**Power module for controlled rectifiers**

**Who and why**
- Builders of motor drives and industrial power supplies need one leg of a half-controlled rectifier: a thyristor and a diode in series, in one insulated module.
- Three modules make a three-phase bridge. A failed module is unbolted and replaced whole.

**Ratings**
- 1600 V blocking
- At least 500 A mean per device; 13 kA surge for 10 ms
- Chip to mounting face: 0.07 K/W or less per device
- Insulation to the mounting face: 3 kV AC for one minute
- At least 12 mm creepage between main terminals

**Must fit**
- Earthed heat sink: 124 × 60 mm footprint, M6 screws with 12 mm washers on 112 × 48 mm, within 0.2 mm
- Existing busbars: three M10 points on the centreline, 70, 25 and −25 mm from the middle of the footprint. The order is AC, DC plus, DC minus.
- Busbar faces 52 mm above the sink, within 0.5 mm. Bolts are tightened to 12 Nm and reach up to 20 mm below the face.
- Existing keyed trigger plug at the DC-minus end: two IEC 61210 tabs, 2.8 × 0.8 mm, at 6 mm pitch

**Duty and environment**
- Closed, locked cabinet; mounting face at 85 °C under full load; storage down to −40 °C
- Load swings many times an hour for 15 years
- Case plastics to UL 94 V-0

**Business**
- 20,000 a year
- Factory cost under €90
- Mass under 1.7 kg

**Maker**
- A power-electronics assembler with clean rooms, presses, dispensing, soldering and electrical test. It buys from moulders, foundries, machine shops, stampers, sheet-metal shops, ceramics firms and catalogue suppliers.

## Design

**What the ratings ask**

1. **Chips.** I buy a 42 mm centre-gate thyristor and a 42 mm diode, both rated 1600 V, 570 A mean and 15.5 kA for 10 ms. The thyristor loses up to 700 W and the diode 650 W. For half-sine conduction, each carries 570 × π/2 = 895 A rms. The AC terminal carries both in turn, 895 × √2 = 1,266 A rms.

2. **Temperature.** At 0.07 K/W, 700 W already puts a chip 49 K above the mounting face. Every layer under the chip must conduct well.

**Two chips on one common bar**

3. **Side by side.** One column holding both chips would send up to 1,350 W through the lower layers and roughly double their temperature rise. I stand two stacks at x = ±25 mm, directly under the DC terminals. The thyristor's anode and the diode's cathode face down onto one copper bar, which also becomes the AC terminal.

4. **Pressed, not soldered.** Over an 80 K swing, the edge of a 42 mm chip moves 21 × 14.4×10⁻⁶ × 80 = 0.024 mm against copper. Frequent load swings would work a solder layer that hard for 15 years. I clamp the chips dry between 1 mm molybdenum discs, against which the movement is 0.004 mm. Silver foils 0.3 mm thick fill the roughness.

5. **Bare chips under gel.** Two sealed ceramic capsules would keep moisture out better, but they add two housings to the cost. Silicone gel in one moulded case does the insulating and stays soft in the cold.

**Heat down, voltage held back**

6. **Ceramic.** Under each stack lies a 1.5 mm aluminium nitride plate. Over the 38 mm pad it adds 0.0015 / (170 × 0.00113) = 0.008 K/W. Alumina is cheaper, but at 24 W/mK it adds 0.055 K/W and leaves too little for the other layers. The plate is 44 mm across, so 3 mm of rim stands beyond the pad, except where the bar crosses it.

7. **Base.** The base is 10 mm half-hard copper. It spreads heat and also takes the clamp screws in blind threads, drilled 9.1 mm deep. A 13 mm plate would add 0.20 kg and break the mass limit.

**16 kN that must not fade**

8. **Springs.** Each stack has its own clamp, so a difference in stack height cannot rob one chip of force. Two nested 40 × 20.4 × 2.5 mm disc springs, squeezed 0.6 of their 0.95 mm travel, give 16 kN. On the annular contact face of 1,090 mm² that is 14.7 MPa. Near this point the pair has a rate of about 25 kN/mm, so 0.05 mm of settling costs at most about 1.2 kN. Creep of the epoxy disc, at 32 MPa, and of the copper threads is still to be worked out.

9. **Screws and plate.** Four M5 class 10.9 screws carry 4 kN each, or 4,000 / 14.2 = 282 MPa. The springs press on the clamp plate at 40 mm diameter, close to the screws, which keeps the bending lever short.

10. **Hollow base.** The clamps bow the base, so its underside is machined 0.07 mm hollow along its length.

11. **Insulating the clamp.** Plate, springs and screws are earthed. A 1.5 mm glass-filled epoxy disc separates them from the live terminal foot. The common bar passes 3 mm from the screw shanks, which also wear glass-epoxy sleeves. The sleeves end 1 mm below the plate, so they take no clamp load.

**Firing from the centre**

12. **Gate contact.** A silver-plated wire with a 1 mm head rests on the chip's centre. A small coil spring, compressed 1.2 mm at about 2.6 N/mm, holds it with 3.1 N through an alumina plunger. A moulded cup houses them in the thyristor's pressure piece, and the terminal foot backs the cup.

**Busbars at 52 mm**

13. **Nesting the bolt.** A DC bolt reaches to 32 mm above the sink, inside the clamp. The washer under the springs is therefore hollow, and the lid's closed bolt well hangs in its 16 mm bore.

14. **Straps.** Ready-bent straps would block the lid and the nut pockets. The 3 mm soft copper straps pass the lid upright and are folded over loose M10 nuts. Tightening lifts each nut against its strap, so no plastic is clamped. The DC straps are notched to 18 mm at the fold, leaving 54 mm² at 16.6 A/mm². That is dense, but the necks are short and close to the busbars. Beside the thyristor the AC bar is denser, 1,266 / 72.5 = 17.5 A/mm². Strap temperatures must be worked out before release, and the copper thickened if they are too high. Oblong holes take up scatter in the fold.

15. **Case.** Housing and lid are V-0 glass-filled PBT with 2 mm main walls. Four feet sit in sockets in the base. For 12 Nm, the worst foot takes 12,000 × 42.6 / 4,792 = 107 N. Scalloped corners pass the 12 mm washers. A rib in the plug bay keys the trigger plug.

**How 20,000 a year are made**

- Base: milled from drawn flat bar, top lapped, nickel plated
- Terminals: progressive die, contact faces lapped, nickel plated. Milled straps would waste copper and time against the cost aim.
- Housing, lid, gate cup: injection moulded; the case walls have draft, and a slide forms the plug shroud
- Molybdenum discs, silver foils: blanked. Both stacks share the pierced upper disc and foil, which saves two tools.
- Pressure pieces, load washers: turned
- Clamp plates: blanked, drilled, hardened
- Control tabs: blanked from brass strip, tinned, staked in
- Ceramic plates, plunger: pressed and fired
- Locating rings, thrust insulators: compression moulded
- Gate wire: headed and bent; gate spring: coiled
- Screw sleeves: cut from glass-epoxy tube
- Bought: chips, disc springs, screws, nuts, splice, sleeving and lead wire

**Order of assembly**

1. Place the ceramics and common bar on the base in a fixture.
2. Load discs, foils and chips into silicone rings and turn each ring onto its pad.
3. Build the gate contact into its pressure piece; press both pieces into the rings.
4. Add screw sleeves and DC terminals. Bed the control leads, already joined to the gate splice and the thyristor's terminal foot, on the diode's ring. Add insulators, washers, springs and plates.
5. Bed each stack in at 18.5 kN, ease to 16 kN, and tighten the screws until they carry the load.
6. Dispense the seal, press the housing down with its tabs in place, screw it and solder the control leads to the tabs.
7. Glue the lid on dry. After curing, run in 110 ml of degassed gel and cure it.
8. Drop in the nuts, fold the straps and test.

**Check against the brief**

- 1600 V, 500 A, 13 kA: the chips are rated 1600 V, 570 A and 15.5 kA; the module is to be tested.
- 0.07 K/W: to be tested. I estimate 0.036 for the solids and 0.022 for the joints, 0.058 in all.
- 3 kV: to be tested.
- 12 mm creepage: met. The shortest run, from a DC slot to the AC collar, is over 15 mm before it climbs the collar.
- Footprint and fixing holes: met, 124 × 60 mm with holes on 112 × 48 mm; the 12 mm washers pass the case with 0.2 mm to spare. The 0.2 mm tolerance is to be checked on parts.
- Busbar points: met, at 70, 25 and −25 mm in the order asked. Bolt room: met, 21 mm below the face.
- Face height: 52.0 mm nominal; scatter from folding to be tested.
- 12 Nm: to be tested. The nut pocket is estimated at about half its weld-line strength.
- Trigger plug: tab size and pitch met; fit of the keyed plug to be tested.
- −40 °C storage and 15 years of load swings: to be tested.
- Replaced whole: met; four M6 screws, three M10 bolts and the trigger plug release it.
- V-0: not yet shown. The collar's rim is about 1 mm thick, so purchasing must specify a grade rated V-0 at that thickness.
- Mass: met, 1.545 kg against 1.7 kg.
- €90: not costed; parts and labour must be priced before release. Shared discs and foils, stamped terminals and the gel-filled case serve it.

**Trade-offs and open points**

- At 700 W and an 85 °C mounting face, the chip reaches about 85 + 700 × 0.058 = 126 °C. A chip limited to 125 °C would be too hot, so purchasing must specify a higher limit. This stays open until the chip makers confirm one.
- The case is not hermetic.
- The gel stands 3.25 mm above the glued seam, so that seam must be tight before filling.
- Hot gel is estimated to swell by 10 ml into 11 ml of free room, so the fill must be metered. A spare 1 ml is too little to trust to an estimate: the swelling must be measured, and the lid's hollow enlarged if needed.

design.py (build123d, millimetres) builds the pieces and their assembly, and ends with product, the parts list, where each made piece names the folder of its shop programs. Its other words: bodies: what moves as one, the first standing still; joins: how the copies of a body hold; flexible: thin and springy; springs: their two ends; order: each copy with the way it comes from, and how far; stands: false if it is held, hung or bolted down; mounted: what a wall, door or bench holds; set: formed after fitting; part_of: the larger machine; in_place: wound, tied or threaded where it sits; yearly: how many are made in a year; spec: the ratings, loads, sizes and flows of such a product; tools: tool points with their payload; harnesses: wires and cables with their ends, holds and runs, cut to length; fills: oil, gas, sand, potting or vacuum in a vessel, not drawn.

FILE: design.py
"""Thyristor/diode half-bridge module, 570 A, 1600 V, with two pressure-contact stacks."""
from math import atan, cos, degrees, radians, sin, tan

from build123d import *


# Baseplate: standard module 60, M6 screws into the heat sink
BASE_L, BASE_W, BASE_T = 124, 60, 10
FIX_X, FIX_Y, FIX_D, FIX_CHAMFER = 112, 48, 6.5, 0.3
STACK_X = 25  # each stack stands under its terminal
SCREW_PITCH, SCREW_D, SCREW_L = 36, 5, 35  # four M5 in a square round each stack; they enter the base by 6
SCREW_HEAD = (9.5, 2.75, 3)  # ISO 7380: across, high, key
TAP_DRILL, TAP_DEPTH, DRILL_DEPTH = 4.2, 7.9, 9.1  # blind, flat-bottomed, full thread to 6.7
CAMBER, CAMBER_R = 0.07, 12000  # the underside is cut hollow by as much as the clamps bend it back

# Case
WALL, DRAFT, SHUT_OFF = 2, 1, 3
SEAL_T, SEAL_BULGE = 0.8, 0.3
FOOT_X, FOOT_Y, FOOT_D = 35, 24.2, 5.7  # four feet place the housing, take the terminals' torque and set the seal's thickness
SOCKET_D, SOCKET_DEPTH = 6, 1  # their seats in the base
LEDGE_T, LEDGE_REACH, LEDGE_TIP, LEDGE_ROOT = 2.5, 3.1, 5, 12  # a ledge inside the wall carries each foot
CASE_SCREW_D, CASE_SCREW_L, CASE_SCREW_HEAD = 3, 8, (5.7, 1.65, 2)  # ISO 7380, one through each foot
FOOT_HOLE, CASE_TAP_DRILL, CASE_TAP_DEPTH, CASE_DRILL_DEPTH = 3.5, 2.5, 6.5, 7.5
SCALLOP, SCALLOP_R = 12.2, 5  # passes an ISO 7089 M6 washer
FOOT_Z, RIM_Z, EAVES_Z, LID_Z = BASE_T + SEAL_T, 40.5, 44.5, 48
FOOT_INSET = (RIM_Z - FOOT_Z) * tan(radians(DRAFT))
LID_BEVEL = 4
ROOF_R, INSIDE_R = 3, 0.7
LIP_T, LIP_H, LIP_PLAY = 1.2, 1.5, 0.15
COLLAR_X, COLLAR_Z, COLLAR_T, COLLAR_BEVEL, COLLAR_GAP = 54.3, 50.5, 1.2, 2, 28.8
SLOT_L, SLOT_W, RIB_W, RIB_R = 27.5, 3.6, 1.6, 0.7
PORT_Y, PORT_D = 14.5, 4  # the gel's filler and vent, covered by terminals 2 and 3 once these are folded
BRACKET_X, BRACKET_Z, BRACKET_SLOPE, BRACKET_R = 82, 31, 25, 10
ANVIL_W, ANVIL_R, CHEEK_LEAN, JAMB_PLAY = 26.4, 2.2, 0.5, 0.2  # the bracket's back, inside the collar
SHROUD_X, SHROUD_W, SHROUD_H, SHROUD_Z = -68, 29, 13, 32.5
BAY_X, BAY_W, BAY_H = -57, 13, 8  # room for a two-pole trigger plug
KEY_Y, KEY_W, KEY_H = -4.5, 1.2, 1.5  # a rib over the gate's tab lets the plug in one way only
PIER_X, PIER_W = -54.5, 18  # the hollow pier behind it

# Main terminals: M10 busbar faces
STRAP_T, STRAP_W, AC_W, TIP_R, BEND_R = 3, 25, 27, 2, 3
TOP_Z = 52
SEAT_Z = TOP_Z - STRAP_T
AC_X, AC_RISER, AC_TIP, AC_HOLE = 70, 56.1, 83, (12, 11)
FLARE_X, FLARE_L = 47.5, 4  # the common bar widens past the last screws
DC_RISER, DC_TIP, DC_HOLE, FOLD_R = 22.5, 13.5, (13, 10.5), 1  # folded tight at its neck
NECK_W, NOTCH_RUN, NOTCH_R, SHOULDER_R = 18, 1, 2.2, 1.2
PAD_LAP = 0.05  # lapped off each face of a strap that carries current or heat in a stack
TAG_X, TAG_W, EYE_X, EYE_D = -23, 5, -21, 1.2  # solder tag on the foot, for the cathode lead
NUT_AF, NUT_H, NUT_D, NUT_MOUTH = 16, 8.4, 10, 10.8  # ISO 4032 M10
NUT_Z, POCKET_AF, POCKET_FLOOR = 40.2, 16.4, 1.3
WELL_D, WELL_Z, WELL_WALL = 11, 31, 1.5  # closed room for a bolt that enters by 20 at most

# Stacks, from the base upward
CERAMIC_D, CERAMIC_T = 44, 1.5
CHIP_D, CHIP_T, CONTACT_D = 42, 0.4, 38  # the chips' bevelled, coated rims are drawn square
GATE_HOLE = 7.5  # both stacks take the same upper foil and disc
DISC_T, FOIL_T = 1, 0.3
RING_D, RING_PLAY, RING_LEAD = 44.2, 0.2, 0.4
RING_STRETCH = 0.5  # of the lip on the pressure piece; it is drawn as moulded
FORK_W, FORK_SLIT, FORK_H = 4, 0.8, 1.2  # a fork on the ring grips the gate wire's sleeve
PIECE_H, PIECE_CHAMFER = 4, 0.3
INSULATOR_D, INSULATOR_T, SPIGOT_D, SPIGOT_H = 37.5, 1.5, 15.6, 2.5
WASHER_D, WASHER_T, WASHER_BORE = 30, 2.8, 16
GUIDE_D, GUIDE_H, GUIDE_R, GUIDE_CHAMFER = 19.9, 7, 0.2, 0.5
SPRING_D, SPRING_BORE, SPRING_T = 40, 20.4, 2.5  # a catalogue size made to EN 16983; two nested give 16 kN
SPRING_FREE, SPRING_SQUEEZE = 3.45, 0.6  # as held by the screws alone
PLATE_W, PLATE_T, PLATE_HOLE, EAR_R, EAR_BLEND = 41, 5, 5.5, 4.75, 4
PLATE_MOUTH = 22.4  # the bore is countersunk to clear the lid's nut boss
SLEEVE_D, SLEEVE_WALL, SLEEVE_L = 6.5, 0.6, 23  # short of the plate, so that it never takes clamp load

BAR_Z = BASE_T + CERAMIC_T
LOWER_Z = BAR_Z + STRAP_T - 2 * PAD_LAP
CHIP_Z = LOWER_Z + DISC_T + FOIL_T
GATE_Z = CHIP_Z + CHIP_T
PIECE_Z = GATE_Z + FOIL_T + DISC_T
PAD_Z = PIECE_Z + PIECE_H
INSULATOR_Z = PAD_Z + STRAP_T - PAD_LAP
WASHER_Z = INSULATOR_Z + INSULATOR_T
SPRING_Z = WASHER_Z + WASHER_T
PLATE_Z = SPRING_Z + SPRING_T + SPRING_FREE - SPRING_SQUEEZE
GEL_Z = PLATE_Z + PLATE_T + SCREW_HEAD[1] + 2  # the gel buries all earthed steel by 2 or more
JAMB_Z = GEL_Z + 2  # up to here the lid closes round the bracket's back

# Gate contact
CUP_D, CUP_PLAY, CUP_H, CUP_BORE, CUP_SLOT, CUP_FLAT = 7, 0.2, 5, 3.7, 1.4, 2.8
CRUSH_R, CRUSH_TIGHT, CRUSH_H = 0.4, 0.2, 3  # four crush ribs hold the cup in its seat
LEAD_SLOT_W, LEAD_SLOT_H = 2.5, 2.2
PLUNGER_D, PLUNGER_H, PLUNGER_BORE = 3.4, 1, 0.7  # short enough to slide round the wire's bend
COIL_D, COIL_WIRE, COIL_L, COIL_FREE = 3.3, 0.35, 2.1, 3.3
WIRE_D, WIRE_R, WIRE_RISE, WIRE_REACH, HEAD_D, HEAD_H = 0.4, 1, 4.4, 25, 1, 0.2
TUBE_D, TUBE_BORE, BARE_L, SPLICE_D = 1, 0.5, 2, 1.2
GATE_TURN = -15  # the wire points past the centre of the diode's stack
LEAD_R, LEAD_Z, LEAD_LOOP = 20.6, 21.1, 4.5  # the control leads lie on the diode's ring and loop over onto their tabs
COIL_Z = GATE_Z + HEAD_H + PLUNGER_H
CUP_ROOF = PAD_Z - COIL_Z - COIL_L
RING_H = GATE_Z + WIRE_RISE - TUBE_D / 2 - LOWER_Z  # the sleeved wire lies on the locating ring

# Control tabs: IEC 61210, 2.8 x 0.8
TAB_W, TAB_T, TAB_L, TAB_PITCH, TAB_PLAY = 2.8, 0.8, 7.1, 6, 0.15
TAB_SHOULDER, TAB_TAIL, TAB_HOLE, TAB_DETENT, TAB_R = (1.4, 4.4), 6.5, 1.2, 1.7, 0.8
TAB_BEVEL, TAB_BEVEL_L = 10, 0.9  # lead-in on both faces of the tip
LUG_H, LUG_TOP, LUG_NICK = 0.7, 0.4, 1.9  # staked up from each edge, behind the wall
TAB_TIP, TAB_LAND = -TAB_SHOULDER[0] - TAB_L, TAB_T - 2 * TAB_BEVEL_L * tan(radians(TAB_BEVEL))
TAB_GRIP = PIER_X - BAY_X - (SHROUD_Z - FOOT_Z) * tan(radians(DRAFT))

STACKS = [Location((STACK_X, 0, 0)), Location((-STACK_X, 0, 0), (0, 0, 180))]  # thyristor, diode
SCREWS = [(x + i * SCREW_PITCH / 2, j * SCREW_PITCH / 2) for x in (STACK_X, -STACK_X) for i in (1, -1) for j in (1, -1)]
FEET = [(FOOT_X, -FOOT_Y), (0, -FOOT_Y), (0, FOOT_Y), (-FOOT_X, FOOT_Y)]  # clear of the rising straps
GATE = Location((STACK_X, 0, 0), (0, 0, GATE_TURN))
UNDERSIDE = Plane(Location((BRACKET_X, 0, BRACKET_Z), (0, -BRACKET_SLOPE, 0)))  # of the bracket
STANDING = (Align.CENTER, Align.CENTER, Align.MIN)


def downward(z):
    return Plane((0, 0, z), x_dir=(1, 0, 0), z_dir=(0, 0, -1))


def rounded_polygon(*corners):
    """A face from corners (x, y) or (x, y, radius)."""
    with BuildSketch() as face:
        Polygon(*[corner[:2] for corner in corners], align=None)
        for x, y, radius in (corner for corner in corners if len(corner) == 3):
            fillet(face.vertices().sort_by_distance((x, y, 0))[0], radius)
    return face.sketch


def band(start, end, width):
    """A rectangle along x, centred on y = 0."""
    return rounded_polygon((start, -width / 2), (end, -width / 2), (end, width / 2), (start, width / 2))


def case_outline(inset=0):
    """The case at its seam, with corners scalloped for the fixing screws."""
    with BuildSketch() as outline:
        Rectangle(BASE_L - 2 * inset, BASE_W - 2 * inset)
        with GridLocations(BASE_L, BASE_W, 2, 2):
            RectangleRounded(2 * (SCALLOP + inset), 2 * (SCALLOP + inset), SCALLOP_R + inset, mode=Mode.SUBTRACT)
    return outline.sketch


def inside_outline(play=0):
    """The inside of the case at its seam, with rounded corners."""
    with BuildSketch() as outline:
        add(case_outline(WALL + play))
        along, across = outline.vertices().group_by(Axis.X), outline.vertices().group_by(Axis.Y)
        fillet(along[0] + along[-1] + across[0] + across[-1], INSIDE_R + FOOT_INSET - play)
    return outline.sketch


def hanging(outline, top, bottom, taper=DRAFT):
    """A drafted prism that narrows from its top downward."""
    with BuildPart() as prism:
        extrude(outline, top - bottom, taper=taper)
    return prism.part.mirror(Plane.XY.offset(top / 2))


def disc(diameter, height, bore=0):
    with BuildPart() as piece:
        Cylinder(diameter / 2, height, align=STANDING)
        if bore:
            Hole(bore / 2)
    return piece.part


def make_baseplate():
    """As machined; each clamp bends the plate under its stack, and the underside is then flat."""
    end = BASE_L / 2
    with BuildPart() as base:
        with BuildSketch(Plane.XZ):
            add(rounded_polygon((-end, 0), (-STACK_X, CAMBER, CAMBER_R), (STACK_X, CAMBER, CAMBER_R), (end, 0), (end, BASE_T), (-end, BASE_T)))
        extrude(amount=BASE_W / 2, both=True)
        with Locations((0, 0, BASE_T)):
            with GridLocations(FIX_X, FIX_Y, 2, 2):
                CounterSinkHole(FIX_D / 2, FIX_D / 2 + FIX_CHAMFER, counter_sink_angle=90)
            with Locations(*SCREWS):
                Hole(TAP_DRILL / 2, DRILL_DEPTH)
                Hole(SCREW_D / 2, TAP_DEPTH)
            with Locations(*FEET):
                CounterBoreHole(CASE_TAP_DRILL / 2, SOCKET_D / 2, SOCKET_DEPTH, CASE_DRILL_DEPTH)
                Hole(CASE_SCREW_D / 2, CASE_TAP_DEPTH)
    return base.part


def make_base_seal():
    with BuildPart() as seal:
        with BuildSketch():
            add(case_outline(FOOT_INSET - SEAL_BULGE))
            add(case_outline(FOOT_INSET + WALL + SEAL_BULGE), mode=Mode.SUBTRACT)
        extrude(amount=SEAL_T)
    return seal.part


def housing_room():
    # The inside of the housing, less the pier that carries the control tabs and the ledges of the feet
    tip, root = FOOT_Y - LEDGE_REACH, BASE_W / 2 - WALL
    with BuildPart() as room:
        add(hanging(inside_outline(), RIM_Z, FOOT_Z))
        with BuildSketch(Plane.XY.offset(FOOT_Z)):
            add(band(-BASE_L / 2, PIER_X, PIER_W))
        extrude(amount=SHROUD_Z + BAY_H / 2 + WALL - FOOT_Z, taper=DRAFT, mode=Mode.SUBTRACT)
        ledge = rounded_polygon((-LEDGE_TIP / 2, tip, WALL), (LEDGE_TIP / 2, tip, WALL), (LEDGE_ROOT / 2, root), (-LEDGE_ROOT / 2, root))
        with BuildSketch(Plane.XY.offset(FOOT_Z)), Locations(*[Location((x, 0), 0 if y > 0 else 180) for x, y in FEET]):
            add(ledge)
        extrude(amount=LEDGE_T, taper=DRAFT, mode=Mode.SUBTRACT)
    return room.part


def bracket_well():
    # Room for the tip of terminal 1's bolt
    with BuildPart() as well:
        with BuildSketch(downward(NUT_Z)), Locations((AC_X, 0)):
            RectangleRounded(NUT_AF, WELL_D, WALL)
        extrude(amount=NUT_Z - FOOT_Z, taper=DRAFT)
        split(bisect_by=UNDERSIDE.offset(WALL))
    return well.part


def bracket_coring():
    # One side of the bracket is hollowed from below, up past the nut pocket's slanted flats
    near, far = BASE_L / 2, BRACKET_X - WALL
    inner, outer, step = WELL_D / 2 + WELL_WALL, AC_W / 2 - WELL_WALL, 0.4
    with BuildPart() as coring:
        with BuildSketch(Plane.XY.offset(FOOT_Z)):
            add(rounded_polygon((near, inner, INSIDE_R), (far, inner, INSIDE_R), (far, outer, INSIDE_R), (near, outer, INSIDE_R)))
        extrude(amount=NUT_Z - WALL - FOOT_Z, taper=DRAFT / 2)
        near, far, inner, outer = near + step, far - step, inner + step, outer - step
        with BuildSketch(Plane.XY.offset(NUT_Z - WALL)):
            add(rounded_polygon((near, inner, INSIDE_R), (AC_X, outer, INSIDE_R), (near, outer, INSIDE_R)))
            add(rounded_polygon((far, inner, INSIDE_R), (far, outer, INSIDE_R), (AC_X - WALL, outer, INSIDE_R)))
        extrude(amount=SEAT_Z - NUT_Z, taper=DRAFT / 2)
    return coring.part


def make_housing():
    end = BASE_L / 2
    with BuildPart() as housing:
        # Bracket under terminal 1, with the rounded edge that the strap is folded over
        add(hanging(band(end - WALL, BRACKET_X, AC_W), SEAT_Z, FOOT_Z))
        split(bisect_by=UNDERSIDE)
        with BuildSketch(Plane.XZ):
            Polygon((0, RIM_Z), (end, RIM_Z), (end + CHEEK_LEAN, SEAT_Z), (0, SEAT_Z), align=None)
        extrude(amount=AC_W, both=True, mode=Mode.SUBTRACT)
        with BuildSketch(Plane.XY.offset(RIM_Z)):
            add(band(end - WALL, AC_X, ANVIL_W))
        extrude(amount=SEAT_Z - RIM_Z, taper=DRAFT)
        fillet(housing.edges().group_by(Axis.Z)[-1].sort_by(Axis.X)[0], ANVIL_R)
        # Walls
        add(hanging(case_outline(), RIM_Z, FOOT_Z))
        root = (end, 0, BRACKET_Z - (BRACKET_X - end) * tan(radians(BRACKET_SLOPE)))
        fillet(housing.edges().sort_by_distance(root)[0], BRACKET_R)
        add(housing_room(), mode=Mode.SUBTRACT)
        # Feet and their screw holes
        with Locations((0, 0, BASE_T - SOCKET_DEPTH)), Locations(*FEET):
            Cylinder(FOOT_D / 2, SOCKET_DEPTH + SEAL_T, align=STANDING)
            Cylinder(FOOT_HOLE / 2, SOCKET_DEPTH + SEAL_T + LEDGE_T, align=STANDING, mode=Mode.SUBTRACT)
        # Plug shroud
        with BuildSketch(Plane((WALL / 2 - end, 0, SHROUD_Z), x_dir=(0, 1, 0), z_dir=(-1, 0, 0))):
            Rectangle(SHROUD_W, SHROUD_H)
        extrude(amount=WALL / 2 - end - SHROUD_X, taper=DRAFT)
        # Its mouth, the keyed plug bay, the tab slots and the coring of the pier
        mouth = Plane((SHROUD_X, 0, SHROUD_Z), x_dir=(0, 1, 0), z_dir=(1, 0, 0))
        with BuildSketch(mouth):
            RectangleRounded(SHROUD_W - 2 * WALL, SHROUD_H - 2 * WALL, INSIDE_R)
        extrude(amount=-end - SHROUD_X, taper=DRAFT, mode=Mode.SUBTRACT)
        with BuildSketch(mouth):
            RectangleRounded(BAY_W, BAY_H, INSIDE_R)
            with Locations((KEY_Y, BAY_H / 2)):
                Rectangle(KEY_W, 2 * KEY_H, mode=Mode.SUBTRACT)
        extrude(amount=BAY_X - SHROUD_X, taper=DRAFT, mode=Mode.SUBTRACT)
        with BuildSketch(mouth), GridLocations(TAB_PITCH, 0, 2, 1):
            Rectangle(TAB_T + TAB_PLAY, TAB_W + TAB_PLAY)
        extrude(amount=BAY_X + TAB_TAIL - SHROUD_X, mode=Mode.SUBTRACT)
        with BuildSketch(Plane.XY.offset(FOOT_Z)):
            add(band(WALL + FOOT_INSET - end, PIER_X - WALL, PIER_W - 2 * WALL))
        extrude(amount=SHROUD_Z - BAY_H / 2 - WALL - FOOT_Z, taper=DRAFT, mode=Mode.SUBTRACT)
        # Nut pocket, bolt well and the coring of the bracket from below
        with BuildSketch(downward(SEAT_Z)), Locations((AC_X, 0)):
            RegularPolygon(POCKET_AF / 2, 6, major_radius=False, rotation=30)
        extrude(amount=SEAT_Z - NUT_Z, taper=DRAFT / 2, mode=Mode.SUBTRACT)
        add(bracket_well(), mode=Mode.SUBTRACT)
        coring = bracket_coring()
        add([coring, coring.mirror(Plane.XZ)], mode=Mode.SUBTRACT)
    return housing.part


def lid_room():
    # The hollow under the lid leaves a lip along the sides and ends
    inset = WALL + LIP_PLAY + LIP_T
    with BuildPart() as room:
        with BuildSketch(Plane.XY.offset(RIM_Z - LIP_H)):
            add(case_outline(WALL))
            Rectangle(BASE_L - 2 * inset, BASE_W - 2 * inset, mode=Mode.INTERSECT)
        extrude(amount=LID_Z - WALL - RIM_Z + LIP_H, taper=DRAFT)
        fillet(room.edges().group_by(Axis.Z)[-1], ROOF_R)
    return room.part


def collar_gap():
    """The opening in the lid's end through which terminal 1 rises."""
    # Two jambs narrow it to a glue line beside the bracket's back, so that the case holds gel above its seam
    with BuildPart() as jambs:
        with BuildSketch(Plane.XY.offset(RIM_Z - LIP_H)):
            add(band(BASE_L / 2 - WALL, BRACKET_X, BASE_W))
        extrude(amount=JAMB_Z - RIM_Z + LIP_H, taper=DRAFT)
        add(hanging(band(COLLAR_X, AC_X, ANVIL_W + 2 * JAMB_PLAY), JAMB_Z, RIM_Z - LIP_H, DRAFT / 2), mode=Mode.SUBTRACT)
    return hanging(band(COLLAR_X + COLLAR_T, AC_X, COLLAR_GAP), COLLAR_Z, RIM_Z - LIP_H, SHUT_OFF) - jambs.part


def make_lid():
    slot_y = DC_RISER + STRAP_T / 2
    with BuildPart() as collar:
        with BuildSketch(Plane.XY.offset(RIM_Z)):
            add(band(COLLAR_X, BASE_L / 2, BASE_W - 2 * SCALLOP))
        extrude(amount=COLLAR_Z - RIM_Z, taper=DRAFT)
        chamfer(collar.edges().group_by(Axis.Z)[-1].sort_by(Axis.X)[1:], COLLAR_BEVEL)
    with BuildPart() as rib:  # terminals 2 and 3 are folded over it
        with BuildSketch(Plane.XY.offset(LID_Z)), Locations((0, slot_y - (SLOT_W + RIB_W) / 2)):
            Rectangle(STRAP_W, RIB_W)
        extrude(amount=SEAT_Z - LID_Z, taper=DRAFT)
        fillet(rib.edges().group_by(Axis.Z)[-1].filter_by(Axis.X), RIB_R)
    with BuildPart() as lid:
        with BuildSketch(Plane.XY.offset(RIM_Z)):
            add(case_outline())
        extrude(amount=EAVES_Z - RIM_Z, taper=DRAFT)
        extrude(lid.faces().sort_by(Axis.Z)[-1], LID_Z - EAVES_Z, taper=degrees(atan(LID_BEVEL / (LID_Z - EAVES_Z))))
        add(collar.part)
        with Locations(*STACKS):
            add(rib.part)
        add(hanging(inside_outline(LIP_PLAY), RIM_Z, RIM_Z - LIP_H))  # lip inside the housing
        add(lid_room(), mode=Mode.SUBTRACT)
        add(collar_gap(), mode=Mode.SUBTRACT)
        with BuildSketch(downward(LID_Z)), Locations(*STACKS), Locations((0, -slot_y)):
            Rectangle(SLOT_L, SLOT_W)
        extrude(amount=2 * WALL, taper=DRAFT, mode=Mode.SUBTRACT)
        # Bosses, then the nut pockets and bolt wells in them
        for wall, floor, mode in (WELL_WALL, POCKET_FLOOR, Mode.ADD), (0, 0, Mode.SUBTRACT):
            with BuildSketch(downward(LID_Z)), Locations(*STACKS):
                RegularPolygon(POCKET_AF / 2 + wall, 6, major_radius=False)
            extrude(amount=LID_Z - NUT_Z + floor, taper=DRAFT / 2, mode=mode)
            with BuildSketch(downward(NUT_Z)), Locations(*STACKS):
                Circle(WELL_D / 2 + wall)
            extrude(amount=NUT_Z - WELL_Z + floor, taper=DRAFT, mode=mode)
        # The bosses' corners stand clear of the clamp plates
        corners = lid.edges().filter_by_position(Axis.Z, NUT_Z - POCKET_FLOOR - 0.01, NUT_Z - POCKET_FLOOR + 0.01)
        chamfer([edge for edge in corners if not edge.is_closed], POCKET_FLOOR)
        ceiling = lid.faces().filter_by(Plane.XY).filter_by_position(Axis.Z, EAVES_Z, LID_Z - WALL / 2).sort_by(SortBy.AREA)[-1]
        fillet([edge for wire in ceiling.inner_wires() for edge in wire.edges()], INSIDE_R)
        with BuildSketch(downward(LID_Z)), Locations(*STACKS), Locations((0, -PORT_Y)):
            Circle(PORT_D / 2)
        extrude(amount=WALL, taper=DRAFT, mode=Mode.SUBTRACT)
    return lid.part


def ac_outline(tip):
    """Terminal 1 in plan: two chip pads on a bar that ends at x = tip."""
    with BuildSketch() as outline:
        side = [(-STACK_X, STRAP_W / 2), (FLARE_X, STRAP_W / 2, TIP_R), (FLARE_X + FLARE_L, AC_W / 2, TIP_R), (tip, AC_W / 2, TIP_R)]
        add(rounded_polygon(*[(x, -y, *radius) for x, y, *radius in side], *side[::-1]))
        with Locations(*STACKS):
            Circle(CONTACT_D / 2)
        fillet([v for v in outline.vertices() if abs(abs(v.Y) - STRAP_W / 2) < 1e-6 and v.X < STACK_X + CONTACT_D / 2], TIP_R)
        with Locations((tip - AC_TIP + AC_X, 0)):
            SlotOverall(*AC_HOLE, mode=Mode.SUBTRACT)
    return outline.sketch


def lapped_bar(strap):
    """The common bar is lapped flat and parallel: its whole underside, and its top as far as the flare."""
    with BuildPart() as bar:
        add(strap)
        split(bisect_by=Plane.XY.offset(BAR_Z))
        with BuildSketch(Plane.XY.offset(LOWER_Z)):
            add(band(-BASE_L / 2, FLARE_X + FLARE_L / 2, BASE_W))
        extrude(amount=STRAP_T, mode=Mode.SUBTRACT)
    return bar.part


def make_ac_terminal():
    back, outer, under, top = AC_RISER + STRAP_T, BEND_R + STRAP_T, BAR_Z - PAD_LAP, LOWER_Z + PAD_LAP
    with BuildPart() as terminal:
        with BuildSketch(Plane.XZ):
            add(rounded_polygon((-BASE_L / 2, under), (back, under, outer), (back, SEAT_Z, BEND_R), (AC_TIP, SEAT_Z),
                                (AC_TIP, TOP_Z), (AC_RISER, TOP_Z, outer), (AC_RISER, top, BEND_R), (-BASE_L / 2, top)))
        extrude(amount=CONTACT_D, both=True)
        extrude(ac_outline(AC_TIP), TOP_Z, mode=Mode.INTERSECT)
    return lapped_bar(terminal.part)


def dc_foot(reach):
    """The round foot of terminals 2 and 3, with its solder tag and its strap out to y = reach."""
    with BuildSketch() as foot:
        Circle(CONTACT_D / 2)
        Rectangle(STRAP_W, reach, align=(Align.CENTER, Align.MIN))
        add(band(TAG_X, 0, TAG_W))
        fillet([v for v in foot.vertices() if 1 < abs(v.Y) < CONTACT_D / 2], TIP_R)
    return foot.sketch


def lapped_foot(strap):
    """The foot's eye is drilled, and its underside lapped flat."""
    with BuildPart() as foot:
        add(strap)
        with Locations((EYE_X, 0, INSULATOR_Z)):
            Hole(EYE_D / 2)
        split(bisect_by=Plane.XY.offset(PAD_Z))
    return foot.part


def make_dc_terminal():
    back, heel, under = DC_RISER + STRAP_T, DC_RISER - BEND_R, PAD_Z - PAD_LAP
    notch_y, notch_z = DC_RISER - FOLD_R - NOTCH_RUN, SEAT_Z - FOLD_R - NOTCH_RUN
    with BuildPart() as notch:
        with Locations((NECK_W / 2, notch_y, notch_z)):
            Box(STRAP_W, STRAP_W, STRAP_W, align=Align.MIN)
        fillet(notch.edges().group_by(Axis.X)[0], NOTCH_R)
    with BuildPart() as terminal:
        with BuildSketch(Plane.YZ):
            add(rounded_polygon((0, under), (back, under, BEND_R + STRAP_T), (back, TOP_Z, FOLD_R + STRAP_T), (-DC_TIP, TOP_Z),
                                (-DC_TIP, SEAT_Z), (DC_RISER, SEAT_Z, FOLD_R), (DC_RISER, INSULATOR_Z, BEND_R), (0, INSULATOR_Z)))
        extrude(amount=STRAP_W / 2, both=True)
        fillet(terminal.edges().filter_by(Axis.Z).group_by(Axis.Y)[0], TIP_R)
        add([notch.part, notch.part.mirror(Plane.YZ)], mode=Mode.SUBTRACT)
        shoulders = [(x, y, z) for x in (-STRAP_W / 2, STRAP_W / 2)
                     for y, z in ((notch_y, TOP_Z - STRAP_T / 2), (back - STRAP_T / 2, notch_z))]
        fillet([terminal.edges().sort_by_distance(point)[0] for point in shoulders], SHOULDER_R)
        with BuildSketch(Plane.XY.offset(under)):
            add(dc_foot(heel))
        extrude(amount=STRAP_T)
        with BuildSketch(Plane.XY.offset(SEAT_Z)):
            SlotOverall(*DC_HOLE, rotation=90)
        extrude(amount=STRAP_T, mode=Mode.SUBTRACT)
    return lapped_foot(terminal.part)


def make_insulating_plate():
    return disc(CERAMIC_D, CERAMIC_T)


def make_lower_disc():
    return disc(CHIP_D, DISC_T)


def make_lower_foil():
    return disc(CHIP_D, FOIL_T)


def make_chip():
    """The thyristor lies cathode up and the diode anode up, so that terminal 1 is their common point."""
    return disc(CHIP_D, CHIP_T)


def make_upper_foil():
    return disc(CONTACT_D, FOIL_T, GATE_HOLE)


def make_upper_disc():
    return disc(CONTACT_D, DISC_T, GATE_HOLE)


def make_locating_ring():
    """Centres discs, foils and chip with play; only its lip, which has a lead-in, grips the pressure piece."""
    wide, narrow, lip = (CHIP_D + RING_PLAY) / 2, (CONTACT_D + RING_PLAY) / 2, (CONTACT_D - RING_STRETCH) / 2
    step, throat = GATE_Z - LOWER_Z, PIECE_Z - LOWER_Z
    with BuildPart() as ring:
        with BuildSketch(Plane.XZ):
            Polygon((wide + RING_LEAD, 0), (RING_D / 2, 0), (RING_D / 2, RING_H), (lip + RING_LEAD, RING_H), (lip, RING_H - RING_LEAD),
                    (lip, throat + RING_LEAD), (narrow, throat), (narrow, step), (wide, step), (wide, RING_LEAD), align=None)
        revolve()
        with BuildSketch(Plane.XY.offset(RING_H)):
            Circle(RING_D / 2)
            Circle(lip + RING_LEAD, mode=Mode.SUBTRACT)
            add(band(-RING_D, 0, FORK_W), mode=Mode.INTERSECT)
            add(band(-RING_D, 0, FORK_SLIT), mode=Mode.SUBTRACT)
        extrude(amount=FORK_H)
    return ring.part


def make_diode_pressure_piece():
    with BuildPart() as piece:
        Cylinder(CONTACT_D / 2, PIECE_H, align=STANDING)
        chamfer(piece.edges().filter_by(GeomType.CIRCLE), PIECE_CHAMFER)
    return piece.part


def make_thyristor_pressure_piece():
    with BuildPart() as piece:
        add(make_diode_pressure_piece())
        Hole(CUP_D / 2)
        with BuildSketch(downward(PIECE_H)):
            add(band(-CONTACT_D, 0, LEAD_SLOT_W))
        extrude(amount=LEAD_SLOT_H, mode=Mode.SUBTRACT)
    return piece.part


def cup_slot():
    with BuildPart() as slot:
        with BuildSketch(downward(CUP_H)), Locations((-CUP_D / 2, 0)):
            SlotCenterToCenter(CUP_D, CUP_SLOT)
        extrude(amount=CUP_ROOF, taper=SHUT_OFF)
    return slot.part


def make_gate_cup():
    with BuildPart() as cup:
        Cylinder((CUP_D - CUP_PLAY) / 2, CUP_H, align=STANDING)
        chamfer(cup.edges().sort_by(Axis.Z)[0], PIECE_CHAMFER)
        with Locations((0, 0, CUP_H - CRUSH_H)), PolarLocations((CUP_D + CRUSH_TIGHT) / 2 - CRUSH_R, 4, 45):
            Cylinder(CRUSH_R, CRUSH_H, align=STANDING)
            Cone(CRUSH_R / 4, CRUSH_R, 2 * CRUSH_R, align=(Align.CENTER, Align.CENTER, Align.MAX))
        Cylinder(CUP_BORE / 2, CUP_H - CUP_ROOF, align=STANDING, mode=Mode.SUBTRACT)
        add(cup_slot(), mode=Mode.SUBTRACT)
        split(bisect_by=Plane.YZ.offset(CUP_FLAT).rotated((0, DRAFT, 0)), keep=Keep.BOTTOM)  # a flat for the moulding gate's scar
    return cup.part


def make_gate_plunger():
    return disc(PLUNGER_D, PLUNGER_H, PLUNGER_BORE)


def make_gate_spring():
    return disc(COIL_D, COIL_L, COIL_D - 2 * COIL_WIRE)


def gate_run(start, reach, diameter, bore=0):
    """A round section led up from the gate and out along the pressure piece's slot."""
    with BuildPart() as run:
        with BuildLine(Plane.XZ):
            FilletPolyline((0, start), (0, WIRE_RISE), (-reach, WIRE_RISE), radius=WIRE_R)
        with BuildSketch(Plane.XY.offset(start)):
            Circle(diameter / 2)
            if bore:
                Circle(bore / 2, mode=Mode.SUBTRACT)
        sweep()
    return run.part


def make_gate_wire():
    with BuildPart() as wire:
        Cylinder(HEAD_D / 2, HEAD_H, align=STANDING)
        add(gate_run(HEAD_H, WIRE_REACH, WIRE_D))
    return wire.part


def make_gate_sleeve():
    return gate_run(HEAD_H + PLUNGER_H, WIRE_REACH - BARE_L, TUBE_D, TUBE_BORE)


def make_gate_splice():
    """As crimped: one half on the gate wire, the other on the gate lead."""
    return disc(SPLICE_D, 2 * BARE_L, WIRE_D)


def make_thrust_insulator():
    with BuildPart() as insulator:
        with BuildSketch():
            Circle(INSULATOR_D / 2)
        extrude(amount=INSULATOR_T, taper=DRAFT)
        with BuildSketch(Plane.XY.offset(INSULATOR_T)):
            Circle(SPIGOT_D / 2)
        extrude(amount=SPIGOT_H, taper=DRAFT)
    return insulator.part


def make_load_washer():
    """The flange spreads the springs' edge load; the neck guides them and enters the clamp plate."""
    bore, rim, neck, top = WASHER_BORE / 2, WASHER_D / 2, GUIDE_D / 2, WASHER_T + GUIDE_H
    with BuildPart() as washer:
        with BuildSketch(Plane.XZ):
            add(rounded_polygon((bore, 0), (rim, 0), (rim, WASHER_T), (neck, WASHER_T, GUIDE_R), (neck, top - GUIDE_CHAMFER),
                                (neck - GUIDE_CHAMFER, top), (bore, top)))
        revolve()
    return washer.part


def make_disc_spring():
    """As it sits under load."""
    height = SPRING_FREE - SPRING_SQUEEZE
    with BuildPart() as spring:
        with BuildSketch(Plane.XZ):
            Polygon((SPRING_BORE / 2, 0), (SPRING_D / 2, height - SPRING_T), (SPRING_D / 2, height), (SPRING_BORE / 2, SPRING_T), align=None)
        revolve()
    return spring.part


def make_clamp_plate():
    with BuildPart() as plate:
        with BuildSketch() as outline:
            Rectangle(PLATE_W, PLATE_W)
            with GridLocations(SCREW_PITCH, SCREW_PITCH, 2, 2):
                Circle(EAR_R)
            fillet([v for v in outline.vertices() if min(abs(v.X), abs(v.Y)) < (SCREW_PITCH - EAR_R) / 2], EAR_BLEND)
        extrude(amount=PLATE_T)
        with Locations((0, 0, PLATE_T)):
            CounterSinkHole(SPRING_BORE / 2, PLATE_MOUTH / 2, counter_sink_angle=90)
        with GridLocations(SCREW_PITCH, SCREW_PITCH, 2, 2):
            Hole(PLATE_HOLE / 2)
    return plate.part


def make_screw_sleeve():
    return disc(SLEEVE_D, SLEEVE_L, SLEEVE_D - 2 * SLEEVE_WALL)


def tab_blank():
    """The shoulder seats on the plug bay's floor at x = 0; the tail has a solder eye."""
    with BuildPart() as tab:
        with BuildSketch() as outline:
            add(band(TAB_TIP, TAB_TAIL, TAB_W))
            fillet(outline.vertices(), TAB_R)
            RectangleRounded(*TAB_SHOULDER, TAB_R / 2, align=(Align.MAX, Align.CENTER))
            with Locations((TAB_TIP + TAB_DETENT, 0), (TAB_TAIL - TAB_W / 2, 0)):
                Circle(TAB_HOLE / 2, mode=Mode.SUBTRACT)
        extrude(amount=TAB_T / 2, both=True)
        with BuildSketch(Plane.XZ):
            Polygon((TAB_TIP, TAB_LAND / 2), (TAB_TIP + TAB_BEVEL_L, TAB_T / 2), (TAB_TIP, TAB_T / 2), align=None)
            mirror(about=Plane.XZ)
        extrude(amount=TAB_W, both=True, mode=Mode.SUBTRACT)
    return tab.part


def make_control_tab():
    """As staked: the wall is gripped between the shoulder and two lugs."""
    edge, root = TAB_W / 2, TAB_GRIP + LUG_TOP + LUG_H / 2
    with BuildPart() as tab:
        add(tab_blank())
        with BuildSketch():
            Polygon((root, edge), (root + LUG_H / 2, edge - LUG_H), (TAB_GRIP + LUG_NICK, edge), align=None)
            mirror(about=Plane.XZ)
        extrude(amount=TAB_T / 2, both=True, mode=Mode.SUBTRACT)
        with BuildSketch():
            Polygon((TAB_GRIP, edge), (root, edge), (TAB_GRIP + LUG_TOP, edge + LUG_H), (TAB_GRIP, edge + LUG_H), align=None)
            mirror(about=Plane.XZ)
        extrude(amount=TAB_T / 2, both=True)
    return tab.part


def button_screw(diameter, length, head_d, head_h, key):
    with BuildPart() as screw:
        with BuildSketch(Plane.XZ):
            with BuildLine():
                side = Polyline((0.4 * diameter, head_h), (0, head_h), (0, -length), (diameter / 2, -length), (diameter / 2, 0),
                                (head_d / 2, 0), (head_d / 2, 0.15 * head_h))
                RadiusArc(side @ 1, side @ 0, -0.6 * head_d)
            make_face()
        revolve()
        chamfer(screw.edges().sort_by(Axis.Z)[0], 0.12 * diameter)
        with BuildSketch(downward(head_h)):
            RegularPolygon(key / 2, 6, major_radius=False)
        extrude(amount=0.6 * head_h, mode=Mode.SUBTRACT)
    return screw.part


def make_clamp_screw():
    return button_screw(SCREW_D, SCREW_L, *SCREW_HEAD)


def make_case_screw():
    return button_screw(CASE_SCREW_D, CASE_SCREW_L, *CASE_SCREW_HEAD)


def make_terminal_nut():
    with BuildPart() as nut:
        with BuildSketch():
            RegularPolygon(NUT_AF / 2, 6, major_radius=False)
        extrude(amount=NUT_H)
        with Locations((0, 0, NUT_H)):
            CounterSinkHole(NUT_D / 2, NUT_MOUTH / 2, counter_sink_angle=90)
    return nut.part


def in_stacks(piece, z):
    return [stack * Location((0, 0, z)) * piece for stack in STACKS]


def copies(name, count=2):
    return [f"{name}-{n + 1}" for n in range(count)]


def from_above(*names, travel=45):
    return {"put": list(names), "from": [0, 0, 1], "travel": travel}


def chip_cell(n, chip):
    """The ring is loaded mouth up, then turned over onto its pad on a slide."""
    layers = [f"Upper disc-{n}", f"Upper foil-{n}", chip, f"Lower foil-{n}", f"Lower disc-{n}"]
    return {"group": f"cell {n}", "steps": [{"put": [f"Locating ring-{n}"]}, *[{"put": [name], "from": [0, 0, -1], "travel": 10} for name in layers]]}


def on_ring(angle):
    """A place on the diode's locating ring, and the way round it there."""
    a = radians(angle)
    return {"at": (-STACK_X + LEAD_R * cos(a), LEAD_R * sin(a), LEAD_Z), "along": (-sin(a), cos(a), 0)}


def control_leads():
    """A twisted high-voltage pair from the thyristor to the tabs, bedded on the diode's ring in three beads of silicone adhesive."""
    x, y, z, up = BAY_X + TAB_TAIL - TAB_W / 2, TAB_PITCH / 2, SHROUD_Z + TAB_W / 2, (0, 0, 1)
    splice = Plane(GATE * Location((-WIRE_REACH - BARE_L, 0, GATE_Z + WIRE_RISE), (0, -90, 0)))
    return {"name": "Control leads", "after": "DC terminal-1",
            "ends": {"gate": {"on": "Gate splice-1", "by": "solder", "at": tuple(splice.origin), "out": tuple(splice.z_dir)},
                     "cathode": {"on": "DC terminal-1", "by": "solder", "at": (STACK_X + EYE_X, TAG_W / 2, PAD_Z + STRAP_T / 2), "out": (-0.6, 0.8, 0)},
                     "g": {"on": "Control tab-1", "by": "solder", "at": (x, -y, z), "out": up, "after": "@case"},
                     "k": {"on": "Control tab-2", "by": "solder", "at": (x, y, z), "out": up, "after": "@case"}},
            "holds": {**{f"bead{n + 1}": {"by": "glue", "on": "Locating ring-2", **on_ring(angle)} for n, angle in enumerate((35, 90, 150))},
                      "split": {"at": (x, 3 * y, z - LEAD_LOOP), "along": up}},
            "runs": [["gate", 8, "bead1"], ["cathode", 16, "bead1"],
                     {"via": ["bead1", 20, "bead2", 22, "bead3", 16, "split"], "cover": "twisted"},
                     ["split", 21, (x, y, z + LEAD_LOOP), "g"], ["split", 17, (x, 2 * y, z + LEAD_LOOP), "k"]],
            "wires": [["G", "gate.1", "g.1", "AWG24 PTFE 5000 V yellow", 0.25], ["K", "cathode.1", "k.1", "AWG24 PTFE 5000 V red", 0.25]]}

if __name__ == "__main__":
    spring, sleeve, screw = make_disc_spring(), make_screw_sleeve(), make_clamp_screw()
    nut, tab, ring, case_screw = make_terminal_nut(), make_control_tab(), make_locating_ring(), make_case_screw()
    assembly = Compound(children=[
        Location() * make_baseplate(),  # Baseplate-1
        Location((0, 0, BASE_T)) * make_base_seal(),  # Base seal-1
        Location() * make_housing(),  # Housing-1
        Location() * make_lid(),  # Lid-1
        *in_stacks(make_insulating_plate(), BASE_T),  # Insulating plate
        Location() * make_ac_terminal(),  # AC terminal-1
        *in_stacks(make_lower_disc(), LOWER_Z),  # Lower disc
        *in_stacks(make_lower_foil(), LOWER_Z + DISC_T),  # Lower foil
        Location((STACK_X, 0, CHIP_Z)) * make_chip(),  # Thyristor chip-1
        Location((-STACK_X, 0, CHIP_Z)) * make_chip(),  # Diode chip-1
        *in_stacks(make_upper_foil(), GATE_Z),  # Upper foil
        *in_stacks(make_upper_disc(), GATE_Z + FOIL_T),  # Upper disc
        GATE * Location((0, 0, LOWER_Z)) * ring,  # Locating ring-1
        Location((-STACK_X, 0, LOWER_Z), (0, 0, 180 + GATE_TURN)) * ring,  # Locating ring-2
        GATE * Location((0, 0, PIECE_Z)) * make_thyristor_pressure_piece(),  # Thyristor pressure piece-1
        Location((-STACK_X, 0, PIECE_Z)) * make_diode_pressure_piece(),  # Diode pressure piece-1
        GATE * Location((0, 0, GATE_Z)) * make_gate_wire(),  # Gate wire-1
        GATE * Location((0, 0, GATE_Z)) * make_gate_sleeve(),  # Gate sleeve-1
        GATE * Location((BARE_L - WIRE_REACH, 0, GATE_Z + WIRE_RISE), (0, -90, 0)) * make_gate_splice(),  # Gate splice-1
        GATE * Location((0, 0, GATE_Z + HEAD_H)) * make_gate_plunger(),  # Gate plunger-1
        GATE * Location((0, 0, COIL_Z)) * make_gate_spring(),  # Gate spring-1
        GATE * Location((0, 0, PAD_Z - CUP_H)) * make_gate_cup(),  # Gate cup-1
        *in_stacks(make_dc_terminal(), 0),  # DC terminal
        *in_stacks(make_thrust_insulator(), INSULATOR_Z),  # Thrust insulator
        *in_stacks(make_load_washer(), WASHER_Z),  # Load washer
        *in_stacks(spring, SPRING_Z),  # Disc spring
        *in_stacks(spring, SPRING_Z + SPRING_T),  # Disc spring
        *in_stacks(make_clamp_plate(), PLATE_Z),  # Clamp plate
        *[Location((x, y, BASE_T)) * sleeve for x, y in SCREWS],  # Screw sleeve
        *[Location((x, y, PLATE_Z + PLATE_T)) * screw for x, y in SCREWS],  # Clamp screw
        *[Location((x, y, FOOT_Z + LEDGE_T)) * case_screw for x, y in FEET],  # Case screw
        *[Location((BAY_X, side * TAB_PITCH / 2, SHROUD_Z), (90, 0, 0)) * tab for side in (-1, 1)],  # Control tab
        Location((AC_X, 0, NUT_Z), (0, 0, 30)) * nut,  # Terminal nut-1
        *in_stacks(nut, NUT_Z),  # Terminal nut
    ])

product = {
    "name": "Thyristor/diode power module, 570 A, 1600 V",
    "yearly": 20000,
    "stands": False,
    "mounted": ["Baseplate-1"],
    "part_of": "controlled rectifier",
    "pieces": {
        "Baseplate": {"folder": "baseplate", "material": "copper OFHC", "finish": "nickel"},  # half-hard
        "Base seal": {"folder": "base_seal", "material": "silicone", "finish": "black rubber"},  # silicone adhesive
        "Housing": {"folder": "housing", "material": "PBT-GF30 V0", "finish": "#f0ead8 plastic"},
        "Lid": {"folder": "lid", "material": "PBT-GF30 V0", "finish": "#f0ead8 plastic"},
        "AC terminal": {"folder": "ac_terminal", "material": "copper ETP", "finish": "nickel", "set": True},  # soft; terminal 1
        "DC terminal": {"folder": "dc_terminal", "material": "copper ETP", "finish": "nickel", "set": True},  # soft; terminals 2, 3
        "Insulating plate": {"folder": "insulating_plate", "material": "ceramic AlN", "finish": "grey ceramic"},
        "Lower disc": {"folder": "lower_disc", "material": "molybdenum", "finish": "gold"},
        "Upper disc": {"folder": "upper_disc", "material": "molybdenum", "finish": "gold"},
        "Lower foil": {"folder": "lower_foil", "material": "fine silver", "finish": "silver"},
        "Upper foil": {"folder": "upper_foil", "material": "fine silver", "finish": "silver"},
        "Locating ring": {"folder": "locating_ring", "material": "silicone", "finish": "red rubber"},
        "Thyristor pressure piece": {"folder": "thyristor_pressure_piece", "material": "copper ETP", "finish": "nickel"},
        "Diode pressure piece": {"folder": "diode_pressure_piece", "material": "copper ETP", "finish": "nickel"},
        "Gate cup": {"folder": "gate_cup", "material": "PPS-GF40", "finish": "brown plastic"},
        "Gate plunger": {"folder": "gate_plunger", "material": "ceramic Al2O3", "finish": "white ceramic"},
        "Gate spring": {"folder": "gate_spring", "material": "stainless steel 304", "finish": "stainless steel"},
        "Gate wire": {"folder": "gate_wire", "material": "copper ETP", "finish": "silver"},
        "Thrust insulator": {"folder": "thrust_insulator", "material": "epoxy moulding compound", "finish": "black plastic"},
        "Load washer": {"folder": "load_washer", "material": "alloy steel 42CrMo4", "finish": "blackened steel"},
        "Clamp plate": {"folder": "clamp_plate", "material": "alloy steel 42CrMo4", "finish": "blackened steel"},
        "Screw sleeve": {"folder": "screw_sleeve", "material": "G10 laminate", "finish": "#b9c08a plastic"},
        "Control tab": {"folder": "control_tab", "material": "brass C260", "finish": "tin", "set": True},
        "Thyristor chip": {"bought": "thyristor chip 42 mm, centre gate, 1600 V 570 A, 700 W loss", "material": "crystal silicon", "finish": "grey", "grams": 1.3},
        "Diode chip": {"bought": "rectifier diode chip 42 mm, 1600 V 570 A, 650 W loss", "material": "crystal silicon", "finish": "grey", "grams": 1.3},
        "Gate sleeve": {"bought": "PTFE sleeving 1.0 x 0.5", "material": "PTFE", "finish": "white plastic", "flexible": True},
        "Disc spring": {"bought": "disc spring EN 16983 40 x 20.4 x 2.5, free height 3.45", "material": "spring steel", "finish": "blackened steel", "grams": 18},
        "Gate splice": {"bought": "uninsulated butt splice 0.2 mm2, tinned copper", "material": "copper", "finish": "tin"},
        "Clamp screw": {"bought": "ISO7380 M5x35"},  # class 10.9
        "Case screw": {"bought": "ISO7380 M3x8"},
        "Terminal nut": {"bought": "ISO4032 M10", "finish": "zinc steel"},
    },
    "bodies": {"module": ["Baseplate-1"]},
    # Each stack, from ceramic to clamp plate, is held by its screws and disc springs, for which no join stands
    "joins": [
        # The seal is itself the adhesive between base and housing
        ["Base seal-1", "Baseplate-1", "glue"], ["Base seal-1", "Housing-1", "glue"], ["Lid-1", "Housing-1", "glue"],
        ["Gate cup-1", "Thyristor pressure piece-1", "press"],  # on its crush ribs
        ["Thyristor pressure piece-1", "Locating ring-1", "press"], ["Diode pressure piece-1", "Locating ring-2", "press"],  # in the lip
        ["Gate splice-1", "Gate wire-1", "crimp"],
        *[[name, "Housing-1", "stake"] for name in copies("Control tab")],
        *[[name, "Housing-1", "glue"] for name in copies("Control tab")],  # adhesive seals the slots against the liquid gel
    ],
    "springs": [{"copy": "Gate spring-1", "from": ["module", [STACK_X, 0, COIL_Z]], "to": ["module", [STACK_X, 0, COIL_Z + COIL_L]]}],
    "order": [
        {"put": ["Baseplate-1"]},  # in a fixture that places ceramics, terminals and sleeves until they are clamped
        from_above(*copies("Insulating plate")),
        from_above("AC terminal-1"),
        chip_cell(1, "Thyristor chip-1"), from_above("@cell 1"),
        chip_cell(2, "Diode chip-1"), from_above("@cell 2"),
        # Plunger, sleeve, spring and cup are threaded onto the wire from its plain end, then pressed in as one
        {"group": "gate contact", "steps": [
            {"put": ["Thyristor pressure piece-1"]},
            from_above("Gate cup-1"),
            {"put": ["Gate spring-1"], "from": [0, 0, -1], "travel": 10},
            {"put": ["Gate plunger-1"], "from": [0, 0, -1], "travel": 10},
            {"put": ["Gate wire-1"], "in_place": "threaded"},
            {"put": ["Gate sleeve-1"], "in_place": "threaded"},
            {"put": ["Gate splice-1"], "from": tuple(-GATE.x_axis.direction), "travel": 10},
        ]},
        from_above("@gate contact"),
        from_above("Diode pressure piece-1"),
        from_above(*copies("Screw sleeve", 8)),
        from_above(*copies("DC terminal")),
        from_above(*copies("Thrust insulator"), travel=70),
        from_above(*copies("Load washer"), travel=70),
        from_above("Disc spring-1", "Disc spring-2", travel=70),
        from_above("Disc spring-3", "Disc spring-4", travel=70),
        from_above(*copies("Clamp plate"), travel=70),
        # A press beds each stack in at 18.5 kN, eases to 16 kN and stands still. The screws, with thread lock, are then
        # tightened crosswise until they have taken all load off the ram, so that nothing springs back when it lifts
        from_above(*copies("Clamp screw", 8), travel=90),
        {"group": "case", "steps": [{"put": ["Housing-1"]}, {"put": copies("Control tab"), "from": [-1, 0, 0], "travel": 20}]},
        {"put": ["Base seal-1"], "in_place": "poured"},  # a bead dispensed on the open base
        from_above("@case", travel=80),  # pressed into the wet bead until its feet seat
        from_above(*copies("Case screw", 4)),  # 0.3 Nm, with thread lock
        # The lid is glued on the dry case, round the rim and up both jambs. Only when seal and seam have cured
        # is degassed gel run in through one port, under vacuum, and cured
        from_above("Lid-1", travel=60),
        from_above(*copies("Terminal nut", 3), travel=50),  # then the straps are folded over them
    ],
    # On the bench, before stacking, one lead is crimped and soldered in the splice, the other hooked through the tag's eye and soldered
    "harnesses": [control_leads()],
    "fills": [{"in": "Housing-1", "of": "silicone gel", "litres": 0.11}],  # up to GEL_Z
    "spec": {"size": [151, 60, 52], "hz": 50, "watts_lost": 1350, "celsius": [-40, 125],
             "grams": 1545,
             "volts": 1600, "amps": 570, "ka": 15.5,  # peak blocking voltage, mean current a chip, 10 ms surge peak
             "ip": "IP00",  # the cabinet guards and fuses it; the base is earthed through its fixing screws
             "swap": {"pull": [0, 0, 1], "grip": "Housing-1", "release": "screws", "live": False, "tools": True},
             # The springs' preload, which closes inside the module through the clamp screws
             "loads": [{"on": name, "newtons": 16000, "way": [0, 0, -1]} for name in copies("Load washer")],
             "mates": [["Baseplate-1", "module 60"], *[[name, "M10"] for name in copies("Terminal nut", 3)]]},
}
